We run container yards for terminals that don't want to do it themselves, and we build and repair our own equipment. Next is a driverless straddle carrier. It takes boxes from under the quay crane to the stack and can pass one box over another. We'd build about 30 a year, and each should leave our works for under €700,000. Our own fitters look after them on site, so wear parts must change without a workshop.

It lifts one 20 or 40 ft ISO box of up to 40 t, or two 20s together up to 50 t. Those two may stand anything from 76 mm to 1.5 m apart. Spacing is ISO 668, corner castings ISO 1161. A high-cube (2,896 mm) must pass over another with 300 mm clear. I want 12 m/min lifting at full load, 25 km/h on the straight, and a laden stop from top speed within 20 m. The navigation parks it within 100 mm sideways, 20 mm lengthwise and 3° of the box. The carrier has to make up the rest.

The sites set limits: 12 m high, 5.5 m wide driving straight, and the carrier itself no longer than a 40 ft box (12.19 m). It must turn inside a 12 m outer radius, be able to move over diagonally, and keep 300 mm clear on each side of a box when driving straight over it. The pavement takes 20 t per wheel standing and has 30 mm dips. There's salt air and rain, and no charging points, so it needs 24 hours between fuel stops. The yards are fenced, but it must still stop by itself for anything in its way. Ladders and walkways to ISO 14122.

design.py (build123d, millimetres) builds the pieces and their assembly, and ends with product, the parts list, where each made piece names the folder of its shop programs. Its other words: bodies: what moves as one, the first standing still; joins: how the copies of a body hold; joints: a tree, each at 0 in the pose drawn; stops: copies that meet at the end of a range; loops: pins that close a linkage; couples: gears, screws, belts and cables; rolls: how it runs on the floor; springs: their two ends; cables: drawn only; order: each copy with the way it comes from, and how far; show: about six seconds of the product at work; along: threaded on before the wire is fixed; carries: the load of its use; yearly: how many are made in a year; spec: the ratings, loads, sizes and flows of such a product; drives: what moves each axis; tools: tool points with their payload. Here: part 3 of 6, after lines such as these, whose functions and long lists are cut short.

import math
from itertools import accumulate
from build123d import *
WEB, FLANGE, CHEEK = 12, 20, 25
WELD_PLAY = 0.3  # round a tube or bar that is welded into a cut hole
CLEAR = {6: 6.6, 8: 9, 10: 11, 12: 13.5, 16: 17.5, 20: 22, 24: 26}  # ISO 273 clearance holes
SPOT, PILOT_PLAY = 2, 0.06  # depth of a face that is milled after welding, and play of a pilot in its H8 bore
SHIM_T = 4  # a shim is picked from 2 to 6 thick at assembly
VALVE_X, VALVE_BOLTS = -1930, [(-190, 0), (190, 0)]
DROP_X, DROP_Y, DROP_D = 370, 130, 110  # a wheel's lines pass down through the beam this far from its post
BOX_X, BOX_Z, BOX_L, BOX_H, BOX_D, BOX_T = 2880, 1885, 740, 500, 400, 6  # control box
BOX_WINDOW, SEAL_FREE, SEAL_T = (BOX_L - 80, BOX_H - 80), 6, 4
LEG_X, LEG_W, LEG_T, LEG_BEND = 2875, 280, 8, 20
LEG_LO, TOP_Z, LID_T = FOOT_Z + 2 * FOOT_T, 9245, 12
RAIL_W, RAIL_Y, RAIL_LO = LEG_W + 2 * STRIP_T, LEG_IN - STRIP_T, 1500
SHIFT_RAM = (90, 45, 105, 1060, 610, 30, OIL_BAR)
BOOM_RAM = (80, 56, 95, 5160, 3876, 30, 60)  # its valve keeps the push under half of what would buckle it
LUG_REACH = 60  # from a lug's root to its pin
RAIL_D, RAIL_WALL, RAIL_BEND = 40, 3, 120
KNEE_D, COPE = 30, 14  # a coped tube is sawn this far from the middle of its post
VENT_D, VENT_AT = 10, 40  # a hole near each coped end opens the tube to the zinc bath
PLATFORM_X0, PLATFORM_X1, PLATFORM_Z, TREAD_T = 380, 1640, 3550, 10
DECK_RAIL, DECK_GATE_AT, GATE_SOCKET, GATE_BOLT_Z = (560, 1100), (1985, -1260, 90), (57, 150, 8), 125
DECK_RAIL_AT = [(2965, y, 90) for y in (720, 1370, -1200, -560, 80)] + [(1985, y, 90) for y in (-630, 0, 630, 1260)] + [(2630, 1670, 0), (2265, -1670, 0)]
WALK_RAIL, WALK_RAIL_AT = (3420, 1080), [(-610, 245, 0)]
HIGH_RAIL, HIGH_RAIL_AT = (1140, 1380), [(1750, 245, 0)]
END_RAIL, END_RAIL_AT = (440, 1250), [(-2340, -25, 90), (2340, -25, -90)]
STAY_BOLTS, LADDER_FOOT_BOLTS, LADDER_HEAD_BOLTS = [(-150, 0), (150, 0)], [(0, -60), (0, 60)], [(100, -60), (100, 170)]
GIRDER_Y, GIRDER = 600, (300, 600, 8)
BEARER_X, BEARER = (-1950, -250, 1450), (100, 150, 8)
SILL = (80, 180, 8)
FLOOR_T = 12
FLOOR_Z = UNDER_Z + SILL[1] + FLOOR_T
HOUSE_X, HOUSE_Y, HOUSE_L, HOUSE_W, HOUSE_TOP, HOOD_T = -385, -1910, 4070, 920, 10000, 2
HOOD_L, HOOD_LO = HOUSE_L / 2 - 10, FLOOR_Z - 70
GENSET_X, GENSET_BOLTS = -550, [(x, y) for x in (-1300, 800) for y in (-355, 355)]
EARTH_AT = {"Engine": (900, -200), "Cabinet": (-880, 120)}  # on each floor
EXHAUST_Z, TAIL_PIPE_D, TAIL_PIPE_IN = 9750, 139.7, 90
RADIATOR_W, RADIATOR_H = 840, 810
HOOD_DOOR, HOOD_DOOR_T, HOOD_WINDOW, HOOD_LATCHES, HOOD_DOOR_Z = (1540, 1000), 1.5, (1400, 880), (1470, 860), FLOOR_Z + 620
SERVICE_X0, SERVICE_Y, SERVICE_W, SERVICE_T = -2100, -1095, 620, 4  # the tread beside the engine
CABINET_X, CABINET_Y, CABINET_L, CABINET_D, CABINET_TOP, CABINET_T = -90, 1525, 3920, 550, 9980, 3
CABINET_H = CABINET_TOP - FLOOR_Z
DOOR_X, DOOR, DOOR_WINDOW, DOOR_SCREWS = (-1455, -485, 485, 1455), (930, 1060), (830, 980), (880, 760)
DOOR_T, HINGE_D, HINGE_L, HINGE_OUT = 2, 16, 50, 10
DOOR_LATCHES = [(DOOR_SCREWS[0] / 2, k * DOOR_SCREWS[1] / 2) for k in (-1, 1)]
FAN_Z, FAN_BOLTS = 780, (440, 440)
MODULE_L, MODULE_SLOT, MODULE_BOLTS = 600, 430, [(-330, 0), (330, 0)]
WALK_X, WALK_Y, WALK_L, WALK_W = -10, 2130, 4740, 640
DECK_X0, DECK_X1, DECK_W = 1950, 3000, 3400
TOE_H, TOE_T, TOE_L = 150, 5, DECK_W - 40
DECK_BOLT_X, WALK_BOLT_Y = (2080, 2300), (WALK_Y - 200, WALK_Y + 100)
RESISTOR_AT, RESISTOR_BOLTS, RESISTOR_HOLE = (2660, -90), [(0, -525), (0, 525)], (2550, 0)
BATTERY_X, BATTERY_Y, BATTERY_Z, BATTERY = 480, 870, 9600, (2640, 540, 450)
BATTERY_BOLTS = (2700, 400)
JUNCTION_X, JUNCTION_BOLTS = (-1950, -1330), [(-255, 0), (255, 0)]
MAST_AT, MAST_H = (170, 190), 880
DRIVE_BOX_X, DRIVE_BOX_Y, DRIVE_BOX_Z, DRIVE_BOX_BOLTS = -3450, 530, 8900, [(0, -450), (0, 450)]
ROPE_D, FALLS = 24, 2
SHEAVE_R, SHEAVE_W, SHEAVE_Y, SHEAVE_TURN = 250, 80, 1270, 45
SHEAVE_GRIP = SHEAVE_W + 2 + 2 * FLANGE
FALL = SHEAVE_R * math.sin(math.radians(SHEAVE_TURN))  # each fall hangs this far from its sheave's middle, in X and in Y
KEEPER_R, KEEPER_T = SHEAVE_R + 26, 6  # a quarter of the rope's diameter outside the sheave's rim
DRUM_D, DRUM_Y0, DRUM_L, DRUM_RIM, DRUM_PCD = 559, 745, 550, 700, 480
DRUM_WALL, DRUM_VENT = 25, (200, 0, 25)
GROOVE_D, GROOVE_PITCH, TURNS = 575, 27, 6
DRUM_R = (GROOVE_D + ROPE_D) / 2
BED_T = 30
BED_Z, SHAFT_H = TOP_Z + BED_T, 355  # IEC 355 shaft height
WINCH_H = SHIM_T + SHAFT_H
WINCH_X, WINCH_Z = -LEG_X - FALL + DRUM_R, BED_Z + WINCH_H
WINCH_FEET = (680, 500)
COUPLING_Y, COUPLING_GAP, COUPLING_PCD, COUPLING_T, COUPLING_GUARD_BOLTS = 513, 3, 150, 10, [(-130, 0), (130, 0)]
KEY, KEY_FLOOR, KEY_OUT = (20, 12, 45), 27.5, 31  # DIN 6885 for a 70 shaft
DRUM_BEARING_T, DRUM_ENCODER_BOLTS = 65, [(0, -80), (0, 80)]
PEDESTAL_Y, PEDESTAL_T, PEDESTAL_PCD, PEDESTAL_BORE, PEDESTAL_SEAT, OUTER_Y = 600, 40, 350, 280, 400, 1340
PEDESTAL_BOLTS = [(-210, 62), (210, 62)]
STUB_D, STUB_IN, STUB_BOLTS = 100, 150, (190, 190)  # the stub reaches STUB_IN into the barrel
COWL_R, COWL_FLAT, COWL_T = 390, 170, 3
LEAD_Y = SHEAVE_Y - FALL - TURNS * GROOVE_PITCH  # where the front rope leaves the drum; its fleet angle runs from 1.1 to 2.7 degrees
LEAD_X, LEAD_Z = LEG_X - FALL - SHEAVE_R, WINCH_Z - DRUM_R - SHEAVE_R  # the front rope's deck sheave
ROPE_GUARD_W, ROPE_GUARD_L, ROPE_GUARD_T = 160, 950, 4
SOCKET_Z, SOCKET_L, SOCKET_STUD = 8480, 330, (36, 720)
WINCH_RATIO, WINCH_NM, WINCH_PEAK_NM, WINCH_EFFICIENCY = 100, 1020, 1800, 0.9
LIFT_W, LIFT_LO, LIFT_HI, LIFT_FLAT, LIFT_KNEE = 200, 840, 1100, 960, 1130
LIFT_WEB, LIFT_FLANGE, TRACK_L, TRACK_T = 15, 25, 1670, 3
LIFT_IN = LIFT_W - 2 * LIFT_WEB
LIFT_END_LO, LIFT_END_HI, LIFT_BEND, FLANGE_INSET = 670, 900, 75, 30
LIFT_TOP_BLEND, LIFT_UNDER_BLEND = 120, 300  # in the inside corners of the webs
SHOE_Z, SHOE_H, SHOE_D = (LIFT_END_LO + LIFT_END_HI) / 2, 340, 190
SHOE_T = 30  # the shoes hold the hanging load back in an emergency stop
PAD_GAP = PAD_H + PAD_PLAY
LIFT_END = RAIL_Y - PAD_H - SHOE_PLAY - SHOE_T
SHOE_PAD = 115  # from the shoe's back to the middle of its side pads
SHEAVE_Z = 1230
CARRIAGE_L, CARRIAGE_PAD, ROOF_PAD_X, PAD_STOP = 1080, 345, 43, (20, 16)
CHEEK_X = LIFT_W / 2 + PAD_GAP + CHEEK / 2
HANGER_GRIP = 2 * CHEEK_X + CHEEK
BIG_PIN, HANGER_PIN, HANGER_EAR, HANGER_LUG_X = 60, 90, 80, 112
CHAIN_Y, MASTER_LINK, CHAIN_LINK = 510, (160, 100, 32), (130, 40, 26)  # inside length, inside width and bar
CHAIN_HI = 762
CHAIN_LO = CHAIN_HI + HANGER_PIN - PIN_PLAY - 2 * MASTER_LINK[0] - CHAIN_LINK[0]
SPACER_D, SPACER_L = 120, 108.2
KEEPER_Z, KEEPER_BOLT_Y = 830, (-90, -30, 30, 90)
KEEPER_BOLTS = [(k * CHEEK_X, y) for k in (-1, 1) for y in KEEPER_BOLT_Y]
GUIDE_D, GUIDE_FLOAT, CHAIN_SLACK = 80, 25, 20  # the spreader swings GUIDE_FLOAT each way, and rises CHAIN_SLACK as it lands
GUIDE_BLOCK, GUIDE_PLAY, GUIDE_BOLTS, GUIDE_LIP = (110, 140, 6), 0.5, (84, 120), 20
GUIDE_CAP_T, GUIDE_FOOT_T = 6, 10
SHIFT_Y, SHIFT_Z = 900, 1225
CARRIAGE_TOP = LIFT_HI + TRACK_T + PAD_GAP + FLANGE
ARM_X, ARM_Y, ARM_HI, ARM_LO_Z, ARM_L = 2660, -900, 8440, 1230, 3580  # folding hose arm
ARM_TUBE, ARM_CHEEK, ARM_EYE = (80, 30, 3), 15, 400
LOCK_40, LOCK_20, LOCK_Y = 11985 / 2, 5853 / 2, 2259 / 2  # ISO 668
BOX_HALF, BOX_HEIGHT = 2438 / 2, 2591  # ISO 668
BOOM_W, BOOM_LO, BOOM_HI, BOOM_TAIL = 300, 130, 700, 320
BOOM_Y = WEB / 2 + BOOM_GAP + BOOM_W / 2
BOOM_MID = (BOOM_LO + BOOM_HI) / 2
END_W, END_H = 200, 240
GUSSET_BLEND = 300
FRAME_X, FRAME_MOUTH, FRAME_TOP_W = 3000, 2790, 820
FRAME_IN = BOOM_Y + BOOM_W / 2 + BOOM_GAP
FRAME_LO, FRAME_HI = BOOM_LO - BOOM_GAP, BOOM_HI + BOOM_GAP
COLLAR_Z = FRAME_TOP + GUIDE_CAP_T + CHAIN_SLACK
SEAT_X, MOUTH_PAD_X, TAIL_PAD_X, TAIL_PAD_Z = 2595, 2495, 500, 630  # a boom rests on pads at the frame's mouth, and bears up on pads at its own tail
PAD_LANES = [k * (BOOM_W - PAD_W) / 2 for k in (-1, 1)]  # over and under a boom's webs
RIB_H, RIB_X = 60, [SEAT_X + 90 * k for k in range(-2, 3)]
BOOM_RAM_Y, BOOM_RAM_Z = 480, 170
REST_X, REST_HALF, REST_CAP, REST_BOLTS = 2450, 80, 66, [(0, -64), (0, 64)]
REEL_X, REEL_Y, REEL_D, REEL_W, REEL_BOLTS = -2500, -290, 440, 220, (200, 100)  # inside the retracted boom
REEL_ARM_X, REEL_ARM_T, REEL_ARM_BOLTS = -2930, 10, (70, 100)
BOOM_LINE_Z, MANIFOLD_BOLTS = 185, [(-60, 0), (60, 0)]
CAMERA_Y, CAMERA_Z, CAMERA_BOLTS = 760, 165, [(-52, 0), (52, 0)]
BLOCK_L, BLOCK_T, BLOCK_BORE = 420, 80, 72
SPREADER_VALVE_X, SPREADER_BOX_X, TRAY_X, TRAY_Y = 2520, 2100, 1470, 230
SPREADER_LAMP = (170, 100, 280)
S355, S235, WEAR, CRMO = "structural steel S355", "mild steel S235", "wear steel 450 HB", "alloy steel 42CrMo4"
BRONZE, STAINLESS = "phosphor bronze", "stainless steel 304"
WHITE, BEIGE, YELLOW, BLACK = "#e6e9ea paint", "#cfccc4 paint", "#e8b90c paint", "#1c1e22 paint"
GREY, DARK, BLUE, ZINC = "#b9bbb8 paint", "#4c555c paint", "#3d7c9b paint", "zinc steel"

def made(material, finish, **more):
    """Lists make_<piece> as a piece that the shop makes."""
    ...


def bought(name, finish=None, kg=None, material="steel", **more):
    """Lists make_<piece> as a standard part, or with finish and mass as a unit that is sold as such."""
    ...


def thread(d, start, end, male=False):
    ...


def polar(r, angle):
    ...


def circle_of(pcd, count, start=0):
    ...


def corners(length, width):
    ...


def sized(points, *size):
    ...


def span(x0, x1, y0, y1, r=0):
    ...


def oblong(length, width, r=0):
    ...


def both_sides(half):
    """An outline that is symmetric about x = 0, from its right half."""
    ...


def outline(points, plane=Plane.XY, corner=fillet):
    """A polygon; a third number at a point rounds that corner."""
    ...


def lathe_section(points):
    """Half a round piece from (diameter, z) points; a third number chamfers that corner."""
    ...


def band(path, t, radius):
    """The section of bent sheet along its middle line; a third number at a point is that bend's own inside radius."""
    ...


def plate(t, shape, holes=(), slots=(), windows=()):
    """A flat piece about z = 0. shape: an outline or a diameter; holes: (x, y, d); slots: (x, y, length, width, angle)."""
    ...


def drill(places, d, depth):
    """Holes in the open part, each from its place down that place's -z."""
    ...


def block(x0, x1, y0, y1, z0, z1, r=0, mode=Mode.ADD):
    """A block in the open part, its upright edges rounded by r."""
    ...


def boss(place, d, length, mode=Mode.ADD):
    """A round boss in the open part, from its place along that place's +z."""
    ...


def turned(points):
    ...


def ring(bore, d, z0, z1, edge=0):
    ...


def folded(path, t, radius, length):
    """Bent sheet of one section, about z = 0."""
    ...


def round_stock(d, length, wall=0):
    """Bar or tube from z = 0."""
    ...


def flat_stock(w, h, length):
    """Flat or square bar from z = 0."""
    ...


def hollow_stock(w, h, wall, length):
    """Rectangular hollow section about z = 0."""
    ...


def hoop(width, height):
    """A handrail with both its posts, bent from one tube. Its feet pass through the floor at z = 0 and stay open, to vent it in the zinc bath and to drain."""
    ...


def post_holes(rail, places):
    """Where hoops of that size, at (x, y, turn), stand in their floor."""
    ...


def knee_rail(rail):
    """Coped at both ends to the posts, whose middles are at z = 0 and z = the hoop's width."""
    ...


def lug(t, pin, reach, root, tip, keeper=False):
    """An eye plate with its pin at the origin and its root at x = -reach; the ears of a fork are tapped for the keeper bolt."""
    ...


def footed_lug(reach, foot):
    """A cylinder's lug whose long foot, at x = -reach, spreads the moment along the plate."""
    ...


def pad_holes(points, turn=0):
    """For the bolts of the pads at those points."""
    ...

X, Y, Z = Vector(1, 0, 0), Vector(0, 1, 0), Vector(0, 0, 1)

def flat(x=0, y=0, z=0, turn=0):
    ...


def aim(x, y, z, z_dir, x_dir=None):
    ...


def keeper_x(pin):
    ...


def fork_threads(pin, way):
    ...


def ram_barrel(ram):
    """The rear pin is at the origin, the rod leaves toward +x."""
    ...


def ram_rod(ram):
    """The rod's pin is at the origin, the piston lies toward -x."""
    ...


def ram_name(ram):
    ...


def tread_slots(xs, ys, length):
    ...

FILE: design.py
@made(STAINLESS, "stainless steel")
def make_hood_door():
    """Lifts off for the engine's service."""
    return plate(HOOD_DOOR_T, oblong(*HOOD_DOOR, 15), sized(corners(*HOOD_LATCHES), CLEAR[6]))


@made(STAINLESS, "stainless steel")
def make_hood_strap():
    return plate(4, oblong(130, 220, 8), [(x, y, 14) for x in (-35, 35) for y in (-70, 0, 70)])  # plug-welded through its holes


@bought("captive T-handle door screw M6 x 12, lockable", "black plastic", 0.06, "zinc", threads=[thread(6, (0, 0, 0), (0, 0, -12), True)])
def make_door_handle():
    with BuildPart() as handle:
        revolve(lathe_section([(0, -12), (6, -12, 0.5), (6, 0), (28, 0), (28, 8, 2), (16, 8), (16, 26), (0, 26)]), Axis.Z)
        block(-9, 9, -38, 38, 24, 38, 6)
    return handle.part


@made(STAINLESS, "stainless steel")
def make_latch_pad():
    """Inside a hood, for a door handle's screw"""
    return plate(BOX_T, oblong(50, 80, 5), [(0, 0, 6)])


@made(S355, DARK)
def make_service_tread():
    """A tray between the engine and the girder, whose edges are the toe boards."""
    side = (SERVICE_W - SERVICE_T) / 2
    return folded(both_sides([(side, 110), (side, SERVICE_T / 2)]), SERVICE_T, 8, DECK_X0 - SERVICE_X0)


@made(STAINLESS, DARK)
def make_hood_grille():
    windows = [span(*sorted((k * 10, k * RADIATOR_W / 2)), FLOOR_Z + z, FLOOR_Z + z + 85, 8) for k in (-1, 1) for z in range(30, 720, 97)]
    return plate(HOOD_T, span(-HOUSE_W / 2, HOUSE_W / 2, FLOOR_Z, HOUSE_TOP - HOOD_T, 5), [(0, EXHAUST_Z, TAIL_PIPE_D + WELD_PLAY)], windows=windows)


@made(STAINLESS, "stainless steel")
def make_tail_pipe():
    """Slides over the silencer's outlet as its hood is pushed home."""
    return round_stock(TAIL_PIPE_D, 160 + TAIL_PIPE_IN, 3)


GENSET = "diesel generator set on rubber mounts, six cylinders, SAE 1 housing, ducted radiator, lagged exhaust, 480 V 250 kW"
GRILLE_X = HOUSE_X - HOUSE_L / 4 - HOOD_L / 2 + HOOD_T - GENSET_X  # from the set's middle


@bought(GENSET, "#3b6b4a paint", 1020, "cast iron")
def make_diesel_engine():
    with BuildPart() as engine:
        for s in (-1, 1):
            block(-1750, 900, *sorted((s * 280, s * 440)), 0, 18)
            for x in (-1150, -200):
                boss(flat(x, s * 300, 18), 100, 220)
        block(-1330, -100, -170, 170, 30, 240, 40)
        block(-1380, -60, -290, 290, 230, 640, 30)
        block(-1340, -100, -160, 160, 640, 790, 30)
        boss(aim(-60, 0, 380, X), 600, 60)
        boss(aim(-1380, 0, 420, -X), 120, 90)
        boss(aim(-1470, 0, 420, -X), 640, 60)
        boss(aim(-1250, -230, 690, X), 110, 1060)
        boss(aim(-820, 250, 700, X), 230, 260)
        drill([flat(x, y, 18) for x, y in GENSET_BOLTS], CLEAR[12], 18)
    return engine.part


@bought(GENSET, DARK, 620)
def make_generator():
    with BuildPart() as generator:
        boss(aim(0, 0, 380, X), 600, 880)
        block(250, 650, -360, 360, 18, 200)
        block(420, 860, -200, 200, 600, 800, 15)
    return generator.part


@bought(GENSET, BLACK, 110, "aluminium")
def make_radiator():
    """Its duct reaches the grille, so that no hot air turns back"""
    half = RADIATOR_W / 2
    with BuildPart() as radiator:
        block(GRILLE_X, -1550, -half - 5, half + 5, 18, RADIATOR_H)
        block(GRILLE_X, -1750, -half, half, 23, RADIATOR_H - 5, mode=Mode.SUBTRACT)
    return radiator.part


@bought(GENSET, "stainless steel", 75)
def make_silencer():
    z = EXHAUST_Z - FLOOR_Z
    with BuildPart() as silencer:
        boss(aim(GRILLE_X + 10, 0, z, X), TAIL_PIPE_D - 6.4, 1100 - GRILLE_X)
        boss(aim(1100, 0, z - 30, X), 420, 850)
        boss(flat(-700, 0, 790), 100, z - 790)
        block(600, 700, -40, 40, 800, z)
    return silencer.part


# ---------------------------------------------------------------- switch cabinet
@made(S355, DARK)
def make_cabinet_sill():
    return hollow_stock(*SILL, CABINET_L)


@made(S235, GREY)
def make_cabinet_floor():
    holes = [(x + dx, y, 12) for x in DOOR_X for dx, y in MODULE_BOLTS] + [(*EARTH_AT["Cabinet"], 8)]
    return plate(FLOOR_T, oblong(CABINET_L, CABINET_D), holes, [(x + MODULE_SLOT, 0, 340, 90, 90) for x in DOOR_X])


@made(S235, WHITE)
def make_cabinet_shell():
    """Back and roof."""
    back, top = (CABINET_T - CABINET_D) / 2, CABINET_H + CABINET_T / 2
    return folded([(back, 0), (back, top), (CABINET_D / 2 + 20, top)], CABINET_T, 4, CABINET_L)


@made(S235, GREY)
def make_cabinet_end():
    holes, vents = [(x, FAN_Z + y, CLEAR[6]) for x, y in corners(*FAN_BOLTS)], [(0, FAN_Z + y, 400, 30, 0) for y in range(-200, 201, 40)]
    return plate(CABINET_T, span(CABINET_T - CABINET_D / 2, CABINET_D / 2 - BOX_T, 0, CABINET_H, 5), holes, vents)


@bought("filter fan with finger guard, 24 V 14 A, 2400 m3/h, IP55", GREY, 4, "ABS", threads=[thread(6, (x, y, 0), (x, y, 14)) for x, y in corners(*FAN_BOLTS)])
def make_cabinet_fan():
    """One blows in and the other out"""
    with BuildPart() as fan:
        block(-235, 235, -235, 235, 0, 30, 10)
        boss(flat(), 430, 110)
        drill([flat(x, y, 14) for x, y in corners(*FAN_BOLTS)], 6, 14)
    return fan.part


@bought("earth cable lug 70 mm2, M8", "copper", 0.04, "copper")
def make_earth_lug():
    with BuildPart() as eye:
        block(-12, 30, -12, 12, 0, 4, 4)
        boss(aim(25, 0, 8.5, X), 16, 30)
        drill([flat(z=4)], CLEAR[8], 4)
    return eye.part


@made(S235, DARK)
def make_cabinet_front():
    holes = [(x - dx, y, 6) for x in DOOR_X for dx, y in DOOR_LATCHES]
    return plate(BOX_T, oblong(CABINET_L, CABINET_H), holes, windows=[[(x + dx, *rest) for dx, *rest in oblong(*DOOR_WINDOW, 20)] for x in DOOR_X])


@made(S235, GREY)
def make_cabinet_door():
    return plate(DOOR_T, oblong(*DOOR, 10), sized(DOOR_LATCHES, CLEAR[6]))


@bought(f"pin half of a weld-on lift-off hinge {HINGE_D} x {2 * HINGE_L}", DARK, 0.1)
def make_hinge_foot():
    """Its axis is z; the frame lies toward +y."""
    with BuildPart() as half:
        revolve(lathe_section([(0, -HINGE_L), (HINGE_D, -HINGE_L, 3), (HINGE_D, 0), (7.9, 0), (7.9, 25, 1), (0, 25)]), Axis.Z)
        block(-4, 4, 0, HINGE_OUT, 5 - HINGE_L, 0)
    return half.part


@bought(f"socket half of a weld-on lift-off hinge {HINGE_D} x {2 * HINGE_L}", GREY, 0.1)
def make_hinge_cap():
    with BuildPart() as half:
        revolve(lathe_section([(0, 0), (HINGE_D, 0), (HINGE_D, HINGE_L, 3), (0, HINGE_L)]), Axis.Z)
        block(0, 35, 0, HINGE_OUT - SEAL_T - DOOR_T, 0, HINGE_L - 5)
        drill([flat(z=27)], 8, 27)
    return half.part


def electric_unit(length, width, height, feet, bolt=12, foot_t=13, fins=0):
    """A closed unit on foot straps, with a lid seam and, if it has any, cooling slots in both long sides."""
    with BuildPart() as unit:
        block(-length / 2, length / 2, -width / 2, width / 2, 0, height - 30, 12)
        block(-length / 2 - 8, length / 2 + 8, -width / 2 - 8, width / 2 + 8, height - 30, height, 20)
        for x, y in feet:
            reach = (60, 30) if abs(x) > length / 2 else (30, 60)
            x0, y0 = x - math.copysign(reach[0] - 20, x) * (reach[0] > 30), y - math.copysign(reach[1] - 20, y) * (reach[1] > 30)
            block(x0 - reach[0], x0 + reach[0], y0 - reach[1], y0 + reach[1], 0, foot_t)
        if fins:
            with Locations(*[(0, s * width / 2, (height - 30) * (k + 1) / (fins + 1)) for s in (-1, 1) for k in range(fins)]):
                Box(length - 100, 40, 30, mode=Mode.SUBTRACT)
        drill([flat(x, y, foot_t) for x, y in feet], CLEAR[bolt], foot_t)
    return unit.part


@bought("active rectifier 700 V DC 400 A with main contactor, fuses, insulation monitor, 200 kW brake chopper, battery converter and two 45 kW pump inverters", DARK, 150)
def make_rectifier():
    return electric_unit(MODULE_L, 400, 820, MODULE_BOLTS, fins=3)


@bought("double travel inverter, 700 V DC, 2 x 200 A peak, safe torque off, CAN", DARK, 95)
def make_travel_inverter():
    return electric_unit(MODULE_L, 400, 760, MODULE_BOLTS, fins=3)


@bought("vehicle, navigation and SIL 2 safety controller with 24 V 150 A supply and backup battery", GREY, 70)
def make_main_controller():
    return electric_unit(MODULE_L, 350, 700, MODULE_BOLTS)


@bought("hoist inverter in an outdoor case, 700 V DC, 260 A peak, safe torque off, brake output", GREY, 130)
def make_hoist_inverter():
    return electric_unit(520, 820, 660, DRIVE_BOX_BOLTS)


@bought("lithium buffer battery 700 V 30 kWh with protection, thermistors, fuse and contactor", WHITE, 620, threads=[thread(16, (-1200, 0, BATTERY[2]), (-1200, 0, BATTERY[2] - 30))])
def make_buffer_battery():
    with BuildPart() as battery:
        add(electric_unit(*BATTERY, corners(*BATTERY_BOLTS)))
        block(-5, 5, -BATTERY[1], BATTERY[1], BATTERY[2] - 30, BATTERY[2], mode=Mode.SUBTRACT)  # between its two lids
        drill([flat(-1200, 0, BATTERY[2])], 16, 30)
    return battery.part


@bought("braking resistor 700 V 200 kW with thermal cut-out, in a louvred case", DARK, 120)
def make_braking_resistor():
    return electric_unit(980, 520, 660, [p[::-1] for p in RESISTOR_BOLTS], 8, 11, 7)


@bought("radio and positioning receiver in an outdoor case, 24 V 2 A", GREY, 22, "aluminium")
def make_radio_box():
    return electric_unit(450, 230, 800, JUNCTION_BOLTS, 8, 10)


def aerial(stem, d, high):
    return turned([(0, -24), (16, -24), (16, 0), (44, 0), (44, stem), (d, stem), (d, stem + high, 15), (0, stem + high)])


@bought("satellite positioning aerial, M16 stud", "white plastic", 1.8, "ASA", threads=[thread(16, (0, 0, 0), (0, 0, -24), True)])
def make_satellite_aerial():
    return aerial(130, 140, 200)


@bought("radio aerial, M16 stud", "white plastic", 0.8, "ASA", threads=[thread(16, (0, 0, 0), (0, 0, -24), True)])
def make_radio_aerial():
    return aerial(60, 160, 50)


@made(S235, DARK)
def make_aerial_mast():
    with BuildPart() as mast:
        boss(flat(), 50, MAST_H)
        drill([flat(z=MAST_H)], 16, 30)
    return mast.part

@made(S355, DARK)
def make_battery_stand():
    edge = BATTERY[1] / 2
    with BuildPart() as stand:
        add(plate(CHEEK, [(GIRDER_Y - 125, TOP_Z), (GIRDER_Y + 125, TOP_Z), (GIRDER_Y + 125, TOP_Z + 160, 40), (BATTERY_Y + edge, BATTERY_Z - 70), (BATTERY_Y + edge, BATTERY_Z), (BATTERY_Y - edge, BATTERY_Z)]))
        drill([aim(BATTERY_Y + s * BATTERY_BOLTS[1] / 2, BATTERY_Z, 0, Y) for s in (-1, 1)], 12, 20)
    return stand.part


@made(S355, DARK)
def make_inverter_bracket():
    web = -LEG_X - LEG_W / 2
    with BuildPart() as bracket:
        add(plate(FLANGE, [(web, DRIVE_BOX_Z), (DRIVE_BOX_X - 240, DRIVE_BOX_Z), (DRIVE_BOX_X - 240, DRIVE_BOX_Z - 40), (web, DRIVE_BOX_Z - 220)]))
        drill([aim(DRIVE_BOX_X, DRIVE_BOX_Z, 0, Y)], 12, 20)
    return bracket.part


# ---------------------------------------------------------------- walkway and front deck
@made(S355, ZINC)
def make_walkway():
    """A tray whose edges are the toe boards."""
    with BuildPart() as tray:
        extrude(band(both_sides([((WALK_W - TREAD_T) / 2, 110), ((WALK_W - TREAD_T) / 2, TREAD_T / 2)]), TREAD_T, 20), amount=WALK_L / 2, both=True)
        drill([aim(y - WALK_Y, TREAD_T, x - WALK_X, Y) for x in BEARER_X for y in WALK_BOLT_Y], CLEAR[8], TREAD_T)
        posts = post_holes(WALK_RAIL, WALK_RAIL_AT) + post_holes(HIGH_RAIL, WALK_RAIL_AT + HIGH_RAIL_AT) + post_holes(END_RAIL, END_RAIL_AT)
        drill([aim(y, TREAD_T, x, Y) for x, y, _ in posts], RAIL_D + WELD_PLAY, TREAD_T)
    return tray.part


@made(S235, ZINC)
def make_walkway_rail():
    return hoop(*WALK_RAIL)


@made(S235, ZINC)
def make_walkway_post():
    with BuildPart() as post:
        with Locations((0, 0, -TREAD_T)):
            add(round_stock(RAIL_D, WALK_RAIL[1] + TREAD_T - COPE, RAIL_WALL))
        drill([aim(RAIL_D, 0, WALK_RAIL[1], X)], RAIL_D, 2 * RAIL_D)
        drill([aim(0, -RAIL_D / 2, WALK_RAIL[1] - VENT_AT, -Y)], VENT_D, RAIL_D / 2)
    return post.part


@made(S235, ZINC)
def make_walkway_knee_rail():
    return knee_rail(HIGH_RAIL)


@made(S235, ZINC)
def make_high_rail():
    return hoop(*HIGH_RAIL)


@made(S235, ZINC)
def make_end_rail():
    return hoop(*END_RAIL)


@made(S235, ZINC)
def make_end_knee_rail():
    return knee_rail(END_RAIL)


@made(S235, GREY)
def make_sign_board():
    return plate(3, oblong(2420, 620, 15))


@made(S355, ZINC)
def make_front_deck():
    holes = [(x, s * GIRDER_Y, CLEAR[8]) for x in DECK_BOLT_X for s in (-1, 1)] + [(RESISTOR_AT[0] + x, RESISTOR_AT[1] + y, 8) for x, y in RESISTOR_BOLTS] + [(*RESISTOR_HOLE, DROP_D)]
    wells = [span(LEAD_X - 290, LEAD_X + 300, s * (SHEAVE_Y - FALL) - 50, s * (SHEAVE_Y - FALL) + 50, 20) for s in (-1, 1)]
    return plate(TREAD_T, span(DECK_X0, DECK_X1, -DECK_W / 2, DECK_W / 2, 20), holes + post_holes(DECK_RAIL, DECK_RAIL_AT), tread_slots([2450], [s * y for s in (-1, 1) for y in (1270, 1380, 1490)], 700), wells)


@made(S235, ZINC)
def make_deck_step():
    return folded([(TREAD_T / 2, TREAD_T), (TREAD_T / 2, -300), (260, -300)], TREAD_T, 16, 300)


@made(S235, ZINC)
def make_deck_rail():
    return hoop(*DECK_RAIL)


@made(S235, ZINC)
def make_deck_knee_rail():
    return knee_rail(DECK_RAIL)


@made(S235, ZINC)
def make_gate_socket():
    """Holds a post of the rail that lifts out on the way down to the engine"""
    with BuildPart() as socket:
        add(round_stock(*GATE_SOCKET))
        drill([aim(0, GATE_SOCKET[0] / 2, GATE_BOLT_Z, Y)], 8, GATE_SOCKET[0] / 2)
    return socket.part


@made(S235, ZINC)
def make_front_toe_board():
    return flat_stock(TOE_T, TOE_H, TOE_L)


@made(S235, ZINC)
def make_side_toe_board():
    return flat_stock(TOE_T, TOE_H, DECK_RAIL[0])


@made(S235, ZINC)
def make_rear_toe_board():
    """It ends at the step to the engine; the front ropes pass through it."""
    y, z = SHEAVE_Y - FALL, LEAD_Z + SHEAVE_R - TOP_Z
    return plate(TOE_T, span(-y - 80, TOE_L / 2, 0, TOE_H), slots=[(s * y, z, 100, 44, 0) for s in (-1, 1)])


@made(S235, ZINC)
def make_rope_guard():
    """Covers a front rope where it crosses the deck, and keeps it in its sheave."""
    side, top = (ROPE_GUARD_W + ROPE_GUARD_T) / 2, LEAD_Z + KEEPER_R + ROPE_GUARD_T / 2 - TOP_Z
    return folded(both_sides([(side, TREAD_T), (side, top)]), ROPE_GUARD_T, 5, ROPE_GUARD_L)


@made(S235, ZINC)
def make_aerial_shelf():
    return plate(8, oblong(260, 300, 15), [(0, 0, 16)])


# ================================================================ winch; its motor, gearboxes and drum sleeves have z = the distance from the middle
PEDESTAL = both_sides([(COWL_FLAT, COWL_R, 6), (COWL_R, COWL_FLAT, 6), (COWL_R, -COWL_FLAT), (250, -WINCH_H)])
PEDESTAL_CLAMPS = circle_of(PEDESTAL_SEAT + 80, 4, 45)  # for the boring fixture
COWL_Y0, COWL_Y1 = PEDESTAL_Y, OUTER_Y + CHEEK
COWL_BOLTS = corners(200, COWL_Y1 - COWL_Y0 - CHEEK)


@made(S355, DARK)
def make_winch_bed():
    back, end = -LEG_X - LEG_W / 2 - WINCH_X, OUTER_Y + 100
    half = [(380, end), (back, end), (back, 700, 30), (-380, 600)]
    holes = sized(corners(*WINCH_FEET), 24) + [(x, s * (OUTER_Y + y), 24) for x, y in PEDESTAL_BOLTS for s in (-1, 1)]
    holes += [(x, s * COUPLING_Y, 8) for x, _ in COUPLING_GUARD_BOLTS for s in (-1, 1)]
    return plate(BED_T, half + [(x, -y, *r) for x, y, *r in reversed(half)], holes)


def pedestal(t, holes, screw_z):
    with BuildPart() as stand:
        add(plate(t, PEDESTAL, holes))
        drill([aim(x, COWL_R, screw_z, Y) for x, _ in COWL_BOLTS[::2]], 8, 16)
    return stand.part


@made(S355, DARK)
def make_inner_pedestal():
    """Both are bored and faced in line once they are welded to the bed."""
    with BuildPart() as stand:
        add(pedestal(PEDESTAL_T, [(0, 0, PEDESTAL_BORE), *sized(circle_of(PEDESTAL_PCD, 8), CLEAR[24]), *sized(PEDESTAL_CLAMPS, CLEAR[8])], (CHEEK - PEDESTAL_T) / 2))
        drill([flat(z=PEDESTAL_T / 2)], PEDESTAL_SEAT, SPOT)
    return stand.part


@made(STAINLESS, "stainless steel")
def make_motor_shim():
    """Brings the hoist motor into line with the gearboxes"""
    return plate(SHIM_T, oblong(70, 56, 5), [(0, 0, CLEAR[24])])


@made(S355, DARK)
def make_outer_pedestal():
    return pedestal(CHEEK, [(0, 0, STUB_D + 20), *sized(corners(*STUB_BOLTS), 20)], 0)


@made(S355, DARK)
def make_pedestal_foot():
    return plate(CHEEK, span(-250, 250, CHEEK, 100), sized(PEDESTAL_BOLTS, CLEAR[24]))


@made(S235, "#78848c paint")
def make_drum_cowl():
    out, knee = COWL_R + COWL_T / 2, COWL_FLAT + COWL_T / 2 * math.tan(math.pi / 8)
    with BuildPart() as cowl:
        extrude(band(both_sides([(out, -COWL_FLAT), (out, knee), (knee, out)]), COWL_T, 4), amount=(COWL_Y1 - COWL_Y0) / 2, both=True)
        drill([aim(x, COWL_R + COWL_T, z, Y) for x, z in COWL_BOLTS], CLEAR[8], COWL_T)
    return cowl.part


@made(S355, BLACK)
def make_drum_barrel():
    return round_stock(DRUM_D, DRUM_L, DRUM_WALL)


@bought(f"weld-on grooved drum sleeve for {ROPE_D} mm rope, pitch {GROOVE_PITCH}, left and right hand, {DRUM_D} x {DRUM_L - 20}", "blackened steel", 85)
def make_drum_sleeve():
    """Its two ropes wind toward each other. The round helical grooves are drawn as straight-sided rings"""
    crest, first, last = GROOVE_D + 14, DRUM_Y0 + 10, DRUM_Y0 + DRUM_L - 10
    groove = [(crest, -12.5), (GROOVE_D, -5.5), (GROOVE_D, 5.5), (crest, 12.5)]
    grooves = [(d, LEAD_Y + GROOVE_PITCH * k + z) for k in range(-TURNS, 2 * TURNS + 1) for d, z in groove]
    return turned([(DRUM_D, first), (crest, first), *grooves, (crest, last), (DRUM_D, last)])


@made(S355, BLACK)
def make_drum_drive_flange():
    return plate(CHEEK, DRUM_RIM, [(0, 0, 400.5), *sized(circle_of(DRUM_PCD, 8), 24)])


@made(S355, BLACK)
def make_drum_end_flange():
    return plate(CHEEK, DRUM_RIM, [(0, 0, STUB_D + 10 + WELD_PLAY)])


@made(S355, BLACK)
def make_drum_web():
    """Holds the stub's inner end; the small hole vents the room between it and the end flange"""
    return plate(FLANGE, DRUM_D - 2 * DRUM_WALL - WELD_PLAY, [(0, 0, STUB_D + 10 + WELD_PLAY), DRUM_VENT])


@made(S355, "steel")
def make_drum_stub():
    return turned([(0, -STUB_IN), (STUB_D + 10, -STUB_IN, 1), (STUB_D + 10, 69), (STUB_D - 0.06, 69), (STUB_D - 0.06, 135, 1), (0, 135)])


@bought("flanged spherical roller bearing unit 22220, bore 100", BLACK, 17, "cast iron", threads=[thread(8, (x, y, DRUM_BEARING_T), (x, y, DRUM_BEARING_T - 16)) for x, y in DRUM_ENCODER_BOLTS])
def make_drum_bearing():
    with BuildPart() as bearing:
        block(-125, 125, -125, 125, 0, 20, 25)
        boss(flat(), 200, DRUM_BEARING_T)
        boss(flat(), STUB_D, DRUM_BEARING_T, Mode.SUBTRACT)
        drill([flat(x, y, 20) for x, y in corners(*STUB_BOLTS)], CLEAR[20], 20)
        drill([flat(x, y, DRUM_BEARING_T) for x, y in DRUM_ENCODER_BOLTS], 8, 16)
    return bearing.part


@bought("multi-turn magnetic encoder with upper and lower limit contacts in a bearing end cover, 24 V, CANopen Safety", BLACK, 1.6, "aluminium")
def make_drum_encoder():
    """Ends the hoist's travel whatever the motor's own encoder says"""
    with BuildPart() as encoder:
        revolve(lathe_section([(0, 7), (STUB_D + 4, 7), (STUB_D + 4, 0), (200, 0), (200, 10), (120, 10), (120, 40, 3), (0, 40)]), Axis.Z)
        drill([flat(x, y, 10) for x, y in DRUM_ENCODER_BOLTS], CLEAR[8], 10)
    return encoder.part


@bought(f"wire rope {ROPE_D} mm, 8 x 36, 520 kN: its turns on the drum, with end clamp", "blackened steel", 27)
def make_rope_winding():
    """Rings that hang together, from z = 0 toward +z"""
    half = [(4, -ROPE_D / 2), (10, -ROPE_D / 2), (ROPE_D, -5), (ROPE_D, 5), (10, ROPE_D / 2), (4, ROPE_D / 2)]
    side = lambda out: [(2 * DRUM_R + out * d, GROOVE_PITCH * k + z) for k in range(TURNS) for d, z in half]
    return turned(side(1) + side(-1)[::-1])


WINCH_GEAR = f"planetary winch gearbox {WINCH_RATIO}:1, 60 kN m, with its own drum bearing and seal"
GEAR_FACE = PEDESTAL_Y + PEDESTAL_T - SPOT
GEAR_FLANGE = DRUM_Y0 - CHEEK


@bought(WINCH_GEAR, DARK, 110, threads=[thread(24, (x, y, GEAR_FACE), (x, y, GEAR_FACE + 35)) for x, y in circle_of(PEDESTAL_PCD, 8)])
def make_winch_gear_carrier():
    with BuildPart() as carrier:
        revolve(lathe_section([(70.06, PEDESTAL_Y), (PEDESTAL_BORE - PILOT_PLAY, PEDESTAL_Y, 1), (PEDESTAL_BORE - PILOT_PLAY, GEAR_FACE), (396, GEAR_FACE), (396, GEAR_FACE + 35), (260, GEAR_FACE + 35), (260, 860), (300, 860), (300, 900), (70.06, 900)]), Axis.Z)
        drill([flat(x, y, GEAR_FACE + 35) for x, y in circle_of(PEDESTAL_PCD, 8)], 24, 35)
    return carrier.part


@bought(WINCH_GEAR, DARK, 240)
def make_winch_gear_case():
    """Turns with the drum"""
    with BuildPart() as case:
        inside = [(0, 1050.2), (70.2, 1050.2), (70.2, 900.2), (302, 900.2), (302, 859.8), (260.08, 859.8), (260.08, GEAR_FLANGE - CHEEK)]
        revolve(lathe_section(inside + [(540, GEAR_FLANGE - CHEEK), (540, GEAR_FLANGE), (400, GEAR_FLANGE), (400, 1120, 10), (0, 1120)]), Axis.Z)
        drill([flat(x, y, GEAR_FLANGE) for x, y in circle_of(DRUM_PCD, 8)], CLEAR[24], CHEEK)
    return case.part


def keyed_shaft(points, keyway):
    """With a keyway on its -x side under each coupling."""
    with BuildPart() as shaft:
        revolve(lathe_section(points), Axis.Z)
        with Locations(*[(-KEY_FLOOR - KEY[1] / 2, 0, s * keyway) for s in (-1, 1)]):
            Box(KEY[1], KEY[0], KEY[2] + 0.4, mode=Mode.SUBTRACT)
    return shaft.part


@bought("parallel key DIN 6885 B {} x {} x {}".format(*KEY), "steel", 0.085)
def make_coupling_key():
    return flat_stock(KEY[2], *KEY[:2])


@bought(WINCH_GEAR, "ground steel", 16)
def make_winch_gear_input():
    end = COUPLING_Y + COUPLING_GAP
    return keyed_shaft([(0, end), (70, end, 1), (70, 1050), (0, 1050)], COUPLING_Y + KEY_OUT)


COUPLING_BOLTS = circle_of(COUPLING_PCD, 3, 30)


@bought("flexible gear coupling half with keyway, bore 70, 2800 N m, for 0.5 mm and 0.5 degrees out of line", BLACK, 5, threads=[thread(10, (x, -y, 0), (x, -y, COUPLING_T)) for x, y in COUPLING_BOLTS])
def make_coupling_half():
    """Its crowned hub and its flanged sleeve as one"""
    with BuildPart() as half:
        hub = [(100, 50), (100, 60), (69.96, 60, 1), (69.96, COUPLING_GAP), (110, COUPLING_GAP), (110, 0)]
        revolve(lathe_section([(176, 0), (176, COUPLING_T, 1), (124, COUPLING_T), (124, 50, 3), *hub]), Axis.Z)
        block(-KEY_FLOOR - KEY[1] - 0.4, 0, -KEY[0] / 2, KEY[0] / 2, 0, 60, mode=Mode.SUBTRACT)
        drill([flat(x, y, COUPLING_T) for x, y in COUPLING_BOLTS], CLEAR[10], COUPLING_T)
        drill([flat(x, -y, COUPLING_T) for x, y in COUPLING_BOLTS], 10, COUPLING_T)
    return half.part


@made(S235, DARK)
def make_coupling_guard():
    side, foot = 100, COWL_T / 2
    with BuildPart() as guard:
        extrude(band(both_sides([(155, foot), (side, foot), (side, WINCH_H + side, 90)]), COWL_T, 4), amount=60, both=True)
        drill([aim(x, COWL_T, 0, Y) for x, _ in COUPLING_GUARD_BOLTS], CLEAR[8], COWL_T)
    return guard.part


HOIST_MOTOR = f"double-shaft hoist motor 480 V 165 kW, {WINCH_NM} N m, with 3000 N m spring brake, encoder and thermistors"


@bought(HOIST_MOTOR, BLUE, 720, "cast iron")
def make_hoist_stator():
    with BuildPart() as stator:
        inside = [(70.06, 420), (70.06, 330.2), (322, 330.2), (322, -200.2), (70.06, -200.2), (70.06, -280)]
        revolve(lathe_section(inside + [(520, -280, 25), (520, 420, 40)]), Axis.Z)
        with BuildSketch(Plane.XY.offset(-220)):
            with PolarLocations(272, 18):
                Rectangle(44, 12)
        extrude(amount=560)
        for z in (-WINCH_FEET[1] / 2, WINCH_FEET[1] / 2):
            extrude(outline(both_sides([(375, -SHAFT_H), (375, CHEEK - SHAFT_H), (220, CHEEK - SHAFT_H), (150, -180)]), Plane.XY.offset(z)), amount=28, both=True)
        block(-150, 150, 240, 370, -100, 220, 20)
        drill([aim(x, CHEEK - SHAFT_H, z, Y) for x, z in corners(*WINCH_FEET)], CLEAR[24], CHEEK)
    return stator.part


@bought(HOIST_MOTOR, "steel", 290)
def make_hoist_rotor():
    end = COUPLING_Y - COUPLING_GAP
    return keyed_shaft([(0, -end), (70, -end, 1), (70, -200), (320, -200), (320, 330), (70, 330), (70, end, 1), (0, end)], COUPLING_Y - KEY_OUT)


@bought(HOIST_MOTOR, "#78848c paint", 120, "cast iron")
def make_hoist_brake():
    return turned([(72, -280), (690, -280, 10), (690, -430, 10), (72, -430)])


@bought(HOIST_MOTOR, BLACK, 2, "aluminium")
def make_hoist_encoder():
    return ring(72, 190, 420, 450)


@bought(f"rope sheave {2 * SHEAVE_R} for {ROPE_D} mm rope, with sealed roller bearing, bore {BIG_PIN}", BLACK, 42)
def make_rope_sheave():
    half = [(BIG_PIN, SHEAVE_W / 2), (170, SHEAVE_W / 2), (190, 12), (430, 12), (460, 30), (2 * SHEAVE_R + 40, 30), (2 * SHEAVE_R + 40, 22), (2 * SHEAVE_R - 12, 13), (2 * SHEAVE_R - ROPE_D - 1, 6)]
    return turned(half + [(d, -z) for d, z in reversed(half)])


@bought(f"wedge socket for {ROPE_D} mm rope, pinned to an M36 x 2 adjusting rod by a load pin, 24 V", BLACK, 18, threads=[thread(SOCKET_STUD[0], (0, 0, -300), (0, 0, -SOCKET_STUD[1]), True)])
def make_rope_socket():
    """The rod levels the spreader, 80 each way."""
    with BuildPart() as socket:
        boss(aim(0, 0, 0, -Z), *SOCKET_STUD)
        boss(aim(0, -40, 0, Y), 100, 80)
        boss(aim(0, -50, 0, Y), 45, 100)
        extrude(outline(both_sides([(45, 0), (60, 120), (28, SOCKET_L)]), Plane.XZ), amount=30, both=True)
    return socket.part


# ================================================================ lifting beams
def lift_edge(middle, end):
    """An edge of the lifting beam, from end to end: level in the middle, stepped down under the sheaves."""
    return both_sides([(LIFT_END, end), (LIFT_KNEE, end), (LIFT_FLAT, middle)])


def lift_underside(rise=0):
    return [(y - math.copysign(70, y) * (abs(y) < LIFT_END), z + rise) for y, z in lift_edge(LIFT_LO, LIFT_END_LO)]


@made(S355, BLACK)
def make_lift_web():
    top = [(y, z, LIFT_TOP_BLEND * (abs(y) == LIFT_KNEE)) for y, z in lift_edge(LIFT_HI, LIFT_END_HI)]
    under = [(y, z, LIFT_UNDER_BLEND * (z == LIFT_LO)) for y, z in lift_underside()]
    return plate(LIFT_WEB, top + under[::-1])


@made(S355, BLACK)
def make_lift_top_flange():
    path = [(y - math.copysign(FLANGE_INSET, y) * (abs(y) < LIFT_END), z - LIFT_FLANGE / 2) for y, z in lift_edge(LIFT_HI, LIFT_END_HI)]
    return folded(path, LIFT_FLANGE, LIFT_BEND, LIFT_IN)


@made(S355, BLACK)
def make_lift_bottom_flange():
    return folded(lift_underside(LIFT_FLANGE / 2 + 8), LIFT_FLANGE, LIFT_BEND, LIFT_IN)


@made(STAINLESS, "stainless steel")
def make_slide_track():
    """Bright and greased, for the carriage's pads"""
    return plate(TRACK_T, oblong(LIFT_IN, TRACK_L, 5))


@made(S355, BLACK)
def make_shoe_back():
    return plate(SHOE_T, oblong(RAIL_W + 2 * (PAD_GAP + SHOE_T), SHOE_H), pad_holes([(0, 0)], 90))


@made(S355, BLACK)
def make_shoe_cheek():
    return plate(SHOE_T, [(0, -SHOE_H / 2), (SHOE_D, -SHOE_H / 2, 30), (SHOE_D, SHOE_H / 2, 30), (0, SHOE_H / 2)], pad_holes([(SHOE_PAD, 0)], 90))


@made(S355, BLACK)
def make_sheave_seat():
    return plate(FLANGE, oblong(220, 160, 15))


@made(S355, BLACK)
def make_sheave_cheek():
    return lug(FLANGE, BIG_PIN, SHEAVE_Z - LIFT_END_HI - FLANGE, 190, 75, keeper=True)


@made(S235, BLACK)
def make_rope_keeper():
    """Lies close under a sheave, so that a slack rope stays in the groove."""
    r = KEEPER_R + KEEPER_T / 2
    x, y = polar(r * math.sqrt(3) + 30, 60)
    return folded([(-x, y - 2 * r), (0, -2 * r), (x, y - 2 * r)], KEEPER_T, KEEPER_R, SHEAVE_GRIP - 2 * FLANGE)


@made(S355, BLACK)
def make_shift_lug():
    """Its tail runs round the knee of the top flange."""
    slope = math.degrees(math.atan2(LIFT_HI - LIFT_END_HI, LIFT_KNEE - LIFT_FLAT))
    top, knee = LIFT_HI - SHIFT_Z, LIFT_FLAT - FLANGE_INSET - SHIFT_Y + LIFT_FLANGE / 2 * math.tan(math.radians(slope / 2))
    out, down = polar(190, -slope)
    shape = [(-50, top), (knee, top, LIFT_BEND + LIFT_FLANGE), (knee + out, top + down), (knee + out + 15, top + down + 15), (34, 38, 34), (-38, 38, 34)]
    return plate(CHEEK, shape, [(0, 0, 30)])


@made(S355, BLACK)
def make_arm_lug():
    near, top = LEG_X - LIFT_W / 2 - ARM_X, LIFT_HI - ARM_LO_Z
    return plate(CHEEK, [(-42, 42, 38), (-42, -42, 38), (near, top), (near + LIFT_W, top), (near + LIFT_W, top + 40), (60, 42)], [(0, 0, 30)])


ROOF_PADS = corners(2 * ROOF_PAD_X, 2 * CARRIAGE_PAD)


@made(S355, BLACK)
def make_carriage_roof():
    return plate(FLANGE, oblong(2 * CHEEK_X - CHEEK, CARRIAGE_L), pad_holes(ROOF_PADS, 90))


@made(S355, BLACK)
def make_pad_stop():
    """Takes the friction of the pads that slide under load off their bolts"""
    return flat_stock(*PAD_STOP, LIFT_IN)


@made(S355, BLACK)
def make_carriage_side():
    low, out = CHAIN_HI - HANGER_EAR, CHAIN_Y + HANGER_EAR
    ear = [(out, KEEPER_Z + 30, 60), (out, low, 70), (CHAIN_Y - HANGER_EAR, low, 70), (CHAIN_Y - HANGER_EAR, KEEPER_Z, 40)]
    shape = both_sides([(CARRIAGE_L / 2, CARRIAGE_TOP), (CARRIAGE_L / 2, LIFT_HI - 100, 60), *ear])
    holes = [(s * CHAIN_Y, CHAIN_HI + up, d) for s in (-1, 1) for up, d in ((0, HANGER_PIN), (keeper_x(HANGER_PIN), 8))]
    with BuildPart() as side:
        add(plate(CHEEK, shape, holes + pad_holes([(s * CARRIAGE_PAD, (LIFT_LO + LIFT_HI) / 2) for s in (-1, 1)])))
        drill([aim(y, KEEPER_Z, 0, -Y) for y in KEEPER_BOLT_Y], 16, 30)
    return side.part


@made(S355, BLACK)
def make_carriage_lug():
    return footed_lug(SHIFT_Z - CARRIAGE_TOP, 140)


@made(S355, BLACK)
def make_carriage_keeper():
    return plate(CHEEK, oblong(HANGER_GRIP + 30, 240, 15), sized(KEEPER_BOLTS, CLEAR[16]))


@made(S355, "blackened steel")
def make_guide_pin():
    """Steers the spreader, which hangs on the chains"""
    top, tip, d = KEEPER_Z - CHEEK - COLLAR_Z, FRAME_HI - COLLAR_Z - 2, GUIDE_D - GUIDE_PLAY
    return turned([(0, top), (130, top, 1), (130, 0), (d, 0), (d, tip, 2), (0, tip)])


@made(BRONZE, "bronze")
def make_guide_block():
    """Turns on a guide pin, and slides in a window of the spreader's frame"""
    with BuildPart() as slider:
        extrude(outline(oblong(*GUIDE_BLOCK)), amount=CHEEK + GUIDE_PLAY)
        drill([aim(0, 0, 0, -Z)], GUIDE_D, 2 * CHEEK)
        drill([aim(x, y, 0, -Z) for x, y in corners(*GUIDE_BOLTS)], CLEAR[8], 2 * CHEEK)
    return slider.part


def guide_plate(t, bolt_hole):
    """One over and one under the frame's top keep a guide block in its window"""
    return plate(t, oblong(GUIDE_BLOCK[0], GUIDE_BLOCK[1] + 2 * GUIDE_LIP, 8), [(0, 0, GUIDE_D + 4), *sized(corners(*GUIDE_BOLTS), bolt_hole)])


@made(S355, ZINC)
def make_guide_cap():
    return guide_plate(GUIDE_CAP_T, CLEAR[8])


@made(S355, ZINC)
def make_guide_foot():
    return guide_plate(GUIDE_FOOT_T, 8)


def chain_link(length, width, bar):
    """It hangs toward -y from the origin, which is the inside of its upper end."""
    with BuildPart() as link:
        with BuildSketch(mode=Mode.PRIVATE) as middle:
            with Locations((0, -length / 2)):
                SlotOverall(length + bar, width + bar, rotation=90)
        with BuildSketch(Plane(((width + bar) / 2, -length / 2, 0), z_dir=Y)):
            Circle(bar / 2)
        sweep(path=middle.wire())
    return link.part


CHAIN = f"hanger chain, grade 100, 26 t: a {CHAIN_LINK[2]} mm long link between two {MASTER_LINK[2]} mm master links"


@bought(CHAIN, "blackened steel", 1.6)
def make_hanger_chain():
    return chain_link(*CHAIN_LINK)


@bought(CHAIN, "blackened steel", 3.4)
def make_master_link():
    return chain_link(*MASTER_LINK)


@made(S235, ZINC)
def make_hanger_spacer():
    """Keeps a chain in the middle of its upper pin"""
    return ring(HANGER_PIN, SPACER_D, 0, SPACER_L)


@bought(ram_name(SHIFT_RAM), BLACK, 23, threads=fork_threads(30, 1))
def make_shift_barrel():
    return ram_barrel(SHIFT_RAM)


@bought(ram_name(SHIFT_RAM), "chrome", 12, threads=fork_threads(30, -1))
def make_shift_rod():
    return ram_rod(SHIFT_RAM)


# ---------------------------------------------------------------- folding hose arm
@made(S235, DARK)
def make_arm_tube():
    return hollow_stock(*ARM_TUBE, ARM_L - 2 * ARM_EYE)


@made(S235, DARK)
def make_arm_cheek():
    return lug(ARM_CHEEK, 30, ARM_EYE + 120, 60, 40, keeper=True)


@bought("bronze thrust washer 30 x 44 x 2", "bronze", 0.014, BRONZE)
def make_thrust_washer():
    return ring(30, 44, 0, 2)


@made(S235, DARK)
def make_arm_tongue():
    return lug(CHEEK, 30, ARM_EYE, ARM_TUBE[0], 40)


# ================================================================ spreader: the rear half is the front half turned about Z
FRAME_END = [(FRAME_X, FRAME_HI), (FRAME_X, END_H + 30), (FRAME_MOUTH, END_H + 30, 20), (FRAME_MOUTH, FRAME_LO)]
FLOOR_W = 2 * (FRAME_IN + WEB + CHEEK + 10)


def mouth_holes(x):
    return pad_holes([(e * x, lane - e * BOOM_Y) for e in (-1, 1) for lane in PAD_LANES])


@made(S355, YELLOW)
def make_frame_top():
    holes = [(x + dx, dy, 12) for x in (-SPREADER_VALVE_X, SPREADER_BOX_X, SPREADER_VALVE_X) for dy, dx in VALVE_BOLTS]
    holes += [(e * TRAY_X + x, e * TRAY_Y, 8) for e in (-1, 1) for x, _ in STAY_BOLTS]
    window = oblong(GUIDE_BLOCK[0] + 2 * GUIDE_FLOAT, GUIDE_BLOCK[1] + GUIDE_PLAY, GUIDE_BLOCK[2] - 1)
    return plate(CHEEK, oblong(2 * FRAME_X, FRAME_TOP_W), holes + mouth_holes(MOUTH_PAD_X), windows=[[(e * LEG_X + x, y, r) for x, y, r in window] for e in (-1, 1)])


@made(S355, YELLOW)
def make_frame_bottom():
    return plate(FLANGE, oblong(2 * FRAME_MOUTH, FLOOR_W), mouth_holes(SEAT_X), sized(corners(1240, 2 * BOOM_Y), 1000, 130, 0))


@made(S355, YELLOW)
def make_seat_rib():
    """Five of them carry a boom's seat, 530 kN at the rated load, across to the frame's webs"""
    return plate(CHEEK, both_sides([(FLOOR_W / 2, 0), (FLOOR_W / 2, -30), (FRAME_IN, -RIB_H)]))


@made(S355, YELLOW)
def make_frame_side():
    holes = pad_holes([(MOUTH_PAD_X, BOOM_MID)]) + [(REEL_ARM_X + x, BOOM_MID + z, 10) for x, z in corners(*REEL_ARM_BOLTS)]
    return plate(WEB, both_sides(FRAME_END), holes, sized([(-1020, 450), (1020, 450)], 460, 280, 0))


@made(S355, YELLOW)
def make_frame_middle_web():
    return plate(WEB, span(-FRAME_MOUTH, FRAME_MOUTH, FRAME_LO, FRAME_HI), pad_holes([(e * MOUTH_PAD_X, BOOM_MID) for e in (-1, 1)]))


@made(S355, YELLOW)
def make_hanger_lug():
    """Its root runs up to the frame's top, behind the room in which the chain swings."""
    root, top, r = FRAME_IN + WEB + CHEEK - CHAIN_Y, FRAME_HI - CHAIN_LO, HANGER_EAR
    shape = [(root, -125), (r, -r, r - 8), (r, r, r - 8), (-45, r + 5, 30), (root + 15, top), (root, top)]
    return plate(CHEEK, shape, [(0, 0, HANGER_PIN), (-keeper_x(HANGER_PIN), 0, 8)])


@made(S355, YELLOW)
def make_hanger_doubler():
    """Backs the frame's side behind two hanger lugs"""
    start = FRAME_MOUTH - 120
    return plate(CHEEK, [(start, FRAME_HI), *FRAME_END, (start, FRAME_LO)])


@made(S355, YELLOW)
def make_frame_lug():
    return footed_lug(BOOM_RAM_Y - FRAME_IN - WEB, 480)


@made(S355, YELLOW)
def make_barrel_rest():
    """Holds a boom's cylinder near its mouth, so that it neither sags nor buckles"""
    root = FRAME_IN + WEB - BOOM_RAM_Y
    with BuildPart() as rest:
        add(plate(CHEEK, [(root, -55), (-70, -55), (-45, -REST_HALF), (-1, -REST_HALF), (-1, REST_HALF), (root, REST_HALF)], [(0, 0, BOOM_RAM[2])]))
        drill([aim(-1, y, 0, X) for _, y in REST_BOLTS], 10, 20)
    return rest.part


@made(S355, YELLOW)
def make_barrel_cap():
    with BuildPart() as cap:
        add(plate(CHEEK, span(1, REST_CAP, -REST_HALF, REST_HALF), [(0, 0, BOOM_RAM[2])]))
        drill([aim(REST_CAP, y, 0, X) for _, y in REST_BOLTS], CLEAR[10], REST_CAP)
    return cap.part


@made(S355, YELLOW)
def make_rod_lug():
    return lug(CHEEK, 30, LUG_REACH, 90, 38)


@made(S235, BLACK)
def make_hose_tray():
    with BuildPart() as tray:
        extrude(band(both_sides([(130, 130), (130, 2)]), 4, 5), amount=370, both=True)
        with Locations(*[(0, 75, z) for z in range(-300, 301, 100)]):
            Box(300, 60, 50, mode=Mode.SUBTRACT)
        drill([aim(0, 4, z, Y) for z, _ in STAY_BOLTS], CLEAR[8], 4)
    return tray.part

@bought("spreader controller in an outdoor case, 24 V 10 A, CANopen", "#3a4a66 paint", 18, threads=[thread(12, SPREADER_LAMP, Vector(SPREADER_LAMP) - Z * 14)])
def make_spreader_controller():
    with BuildPart() as controller:
        add(electric_unit(480, 310, SPREADER_LAMP[2], [p[::-1] for p in VALVE_BOLTS]))
        drill([flat(*SPREADER_LAMP)], 12, 14)
    return controller.part


@made(S235, YELLOW)
def make_reel_arm():
    """From the frame's side, behind the retracted boom's tail, into that boom"""
    wall, seat = REEL_ARM_T / 2 - FRAME_IN, REEL_Y - REEL_ARM_T / 2
    with BuildPart() as arm:
        extrude(band([(REEL_ARM_X - 60, wall), (REEL_ARM_X + 85, wall), (REEL_ARM_X + 165, seat), (REEL_X + 130, seat)], REEL_ARM_T, 16), amount=80, both=True)
        for x0, y, pattern in ((REEL_ARM_X, wall, REEL_ARM_BOLTS), (REEL_X, seat, REEL_BOLTS)):
            drill([aim(x0 + x, y + REEL_ARM_T / 2, z, Y) for x, z in corners(*pattern)], CLEAR[10], REEL_ARM_T)
    return arm.part


@bought("enclosed spring reel with swivel and slip rings, 4.5 m of travel, for a line of two hoses DN 6 and ten cores, 24 V", BLACK, 38, threads=[thread(10, (x, y, 0), (x, y, 14)) for x, y in corners(*REEL_BOLTS)])
def make_line_reel():
    """Keeps the line to an end beam taut over the boom's whole travel"""
    with BuildPart() as reel:
        revolve(lathe_section([(0, 0), (REEL_D, 0, 15), (REEL_D, REEL_W, 15), (0, REEL_W)]), Axis.Z)
        block(0, REEL_D / 2, 140, REEL_D / 2 - 5, 30, REEL_W - 30, 10)
        drill([flat(x, y, 14) for x, y in corners(*REEL_BOLTS)], 10, 14)
    return reel.part


@bought("bulkhead junction with line grip, for two twin hoses, two sensor leads and two camera leads", ZINC, 1.5, "aluminium")
def make_end_junction():
    with BuildPart() as junction:
        block(-75, 75, -28, 28, 0, 10, 8)
        block(-42, 42, -28, 28, 0, 110, 5)
        drill([flat(x, y, 10) for x, y in MANIFOLD_BOLTS], CLEAR[8], 10)
    return junction.part


@bought("camera with image processor, LED light and 100 degree lens, finds corner castings, 24 V 1 A, CANopen", BLACK, 1.2, "aluminium")
def make_corner_camera():
    """Its lens looks down, and its socket passes through the end beam's web"""
    with BuildPart() as camera:
        block(-65, 65, -30, 30, 0, 10, 8)
        block(-38, 38, -45, 45, 0, 80, 8)
        boss(aim(0, -45, 45, -Y), 40, 10)
        boss(flat(z=-32), 20, 32)
        drill([flat(x, y, 10) for x, y in CAMERA_BOLTS], CLEAR[8], 10)
    return camera.part


# ---------------------------------------------------------------- booms and end beams
END_IN, END_OUT = LOCK_40 - END_W / 2, LOCK_40 + END_W / 2 - WEB
TAIL_HOLES = pad_holes([(TAIL_PAD_X, lane) for lane in PAD_LANES])


@made(S355, YELLOW)
def make_boom_web():
    return plate(WEB, [(BOOM_TAIL, BOOM_LO), (END_IN, BOOM_LO), (END_IN, END_H), (END_OUT, END_H), (END_OUT, BOOM_HI), (BOOM_TAIL, BOOM_HI)], [(4780, 330, 60), *pad_holes([(TAIL_PAD_X, TAIL_PAD_Z)])])


@made(S355, YELLOW)
def make_boom_top():
    return plate(FLANGE, span(BOOM_TAIL, END_OUT, WEB - BOOM_W / 2, BOOM_W / 2 - WEB), TAIL_HOLES)


@made(S355, YELLOW)
def make_boom_bottom():
    return plate(FLANGE, span(BOOM_TAIL, END_IN, WEB - BOOM_W / 2, BOOM_W / 2 - WEB), TAIL_HOLES)


END_EDGE = both_sides([(BOX_HALF - 120, END_H), (BOX_HALF, END_H - 60), (BOX_HALF, 0), (BOX_HALF - BLOCK_L, 0), (BOX_HALF - BLOCK_L - 60, 25)])


@made(S355, YELLOW)
def make_end_inner_web():
    cameras = [(s * CAMERA_Y + x, CAMERA_Z, d) for s in (-1, 1) for x, _, d in [(0, 0, 24), *sized(CAMERA_BOLTS, 8)]]
    return plate(WEB, END_EDGE, [(-BOOM_Y, BOOM_LINE_Z, 44), *[(y - BOOM_Y, BOOM_LINE_Z, 8) for y, _ in MANIFOLD_BOLTS], *cameras])


@made(S355, YELLOW)
def make_end_outer_web():
    """Rises into a gusset that closes the boom."""
    gusset = [(y - BOOM_Y, *rest) for y, *rest in both_sides([(-400, END_H, GUSSET_BLEND), (-BOOM_W / 2, 450, 120), (-BOOM_W / 2, BOOM_HI)])]
    return plate(WEB, END_EDGE + gusset, slots=[(-BOOM_Y, 160, 400, 120, 0)])


@made(S355, YELLOW)
def make_end_flange():
    return plate(FLANGE, oblong(END_W - 2 * WEB, 2 * (BOX_HALF - BLOCK_L)))


@made(S355, YELLOW)
def make_end_cap():
    return plate(WEB, span(-END_W / 2, END_W / 2, 0, END_H - 60))
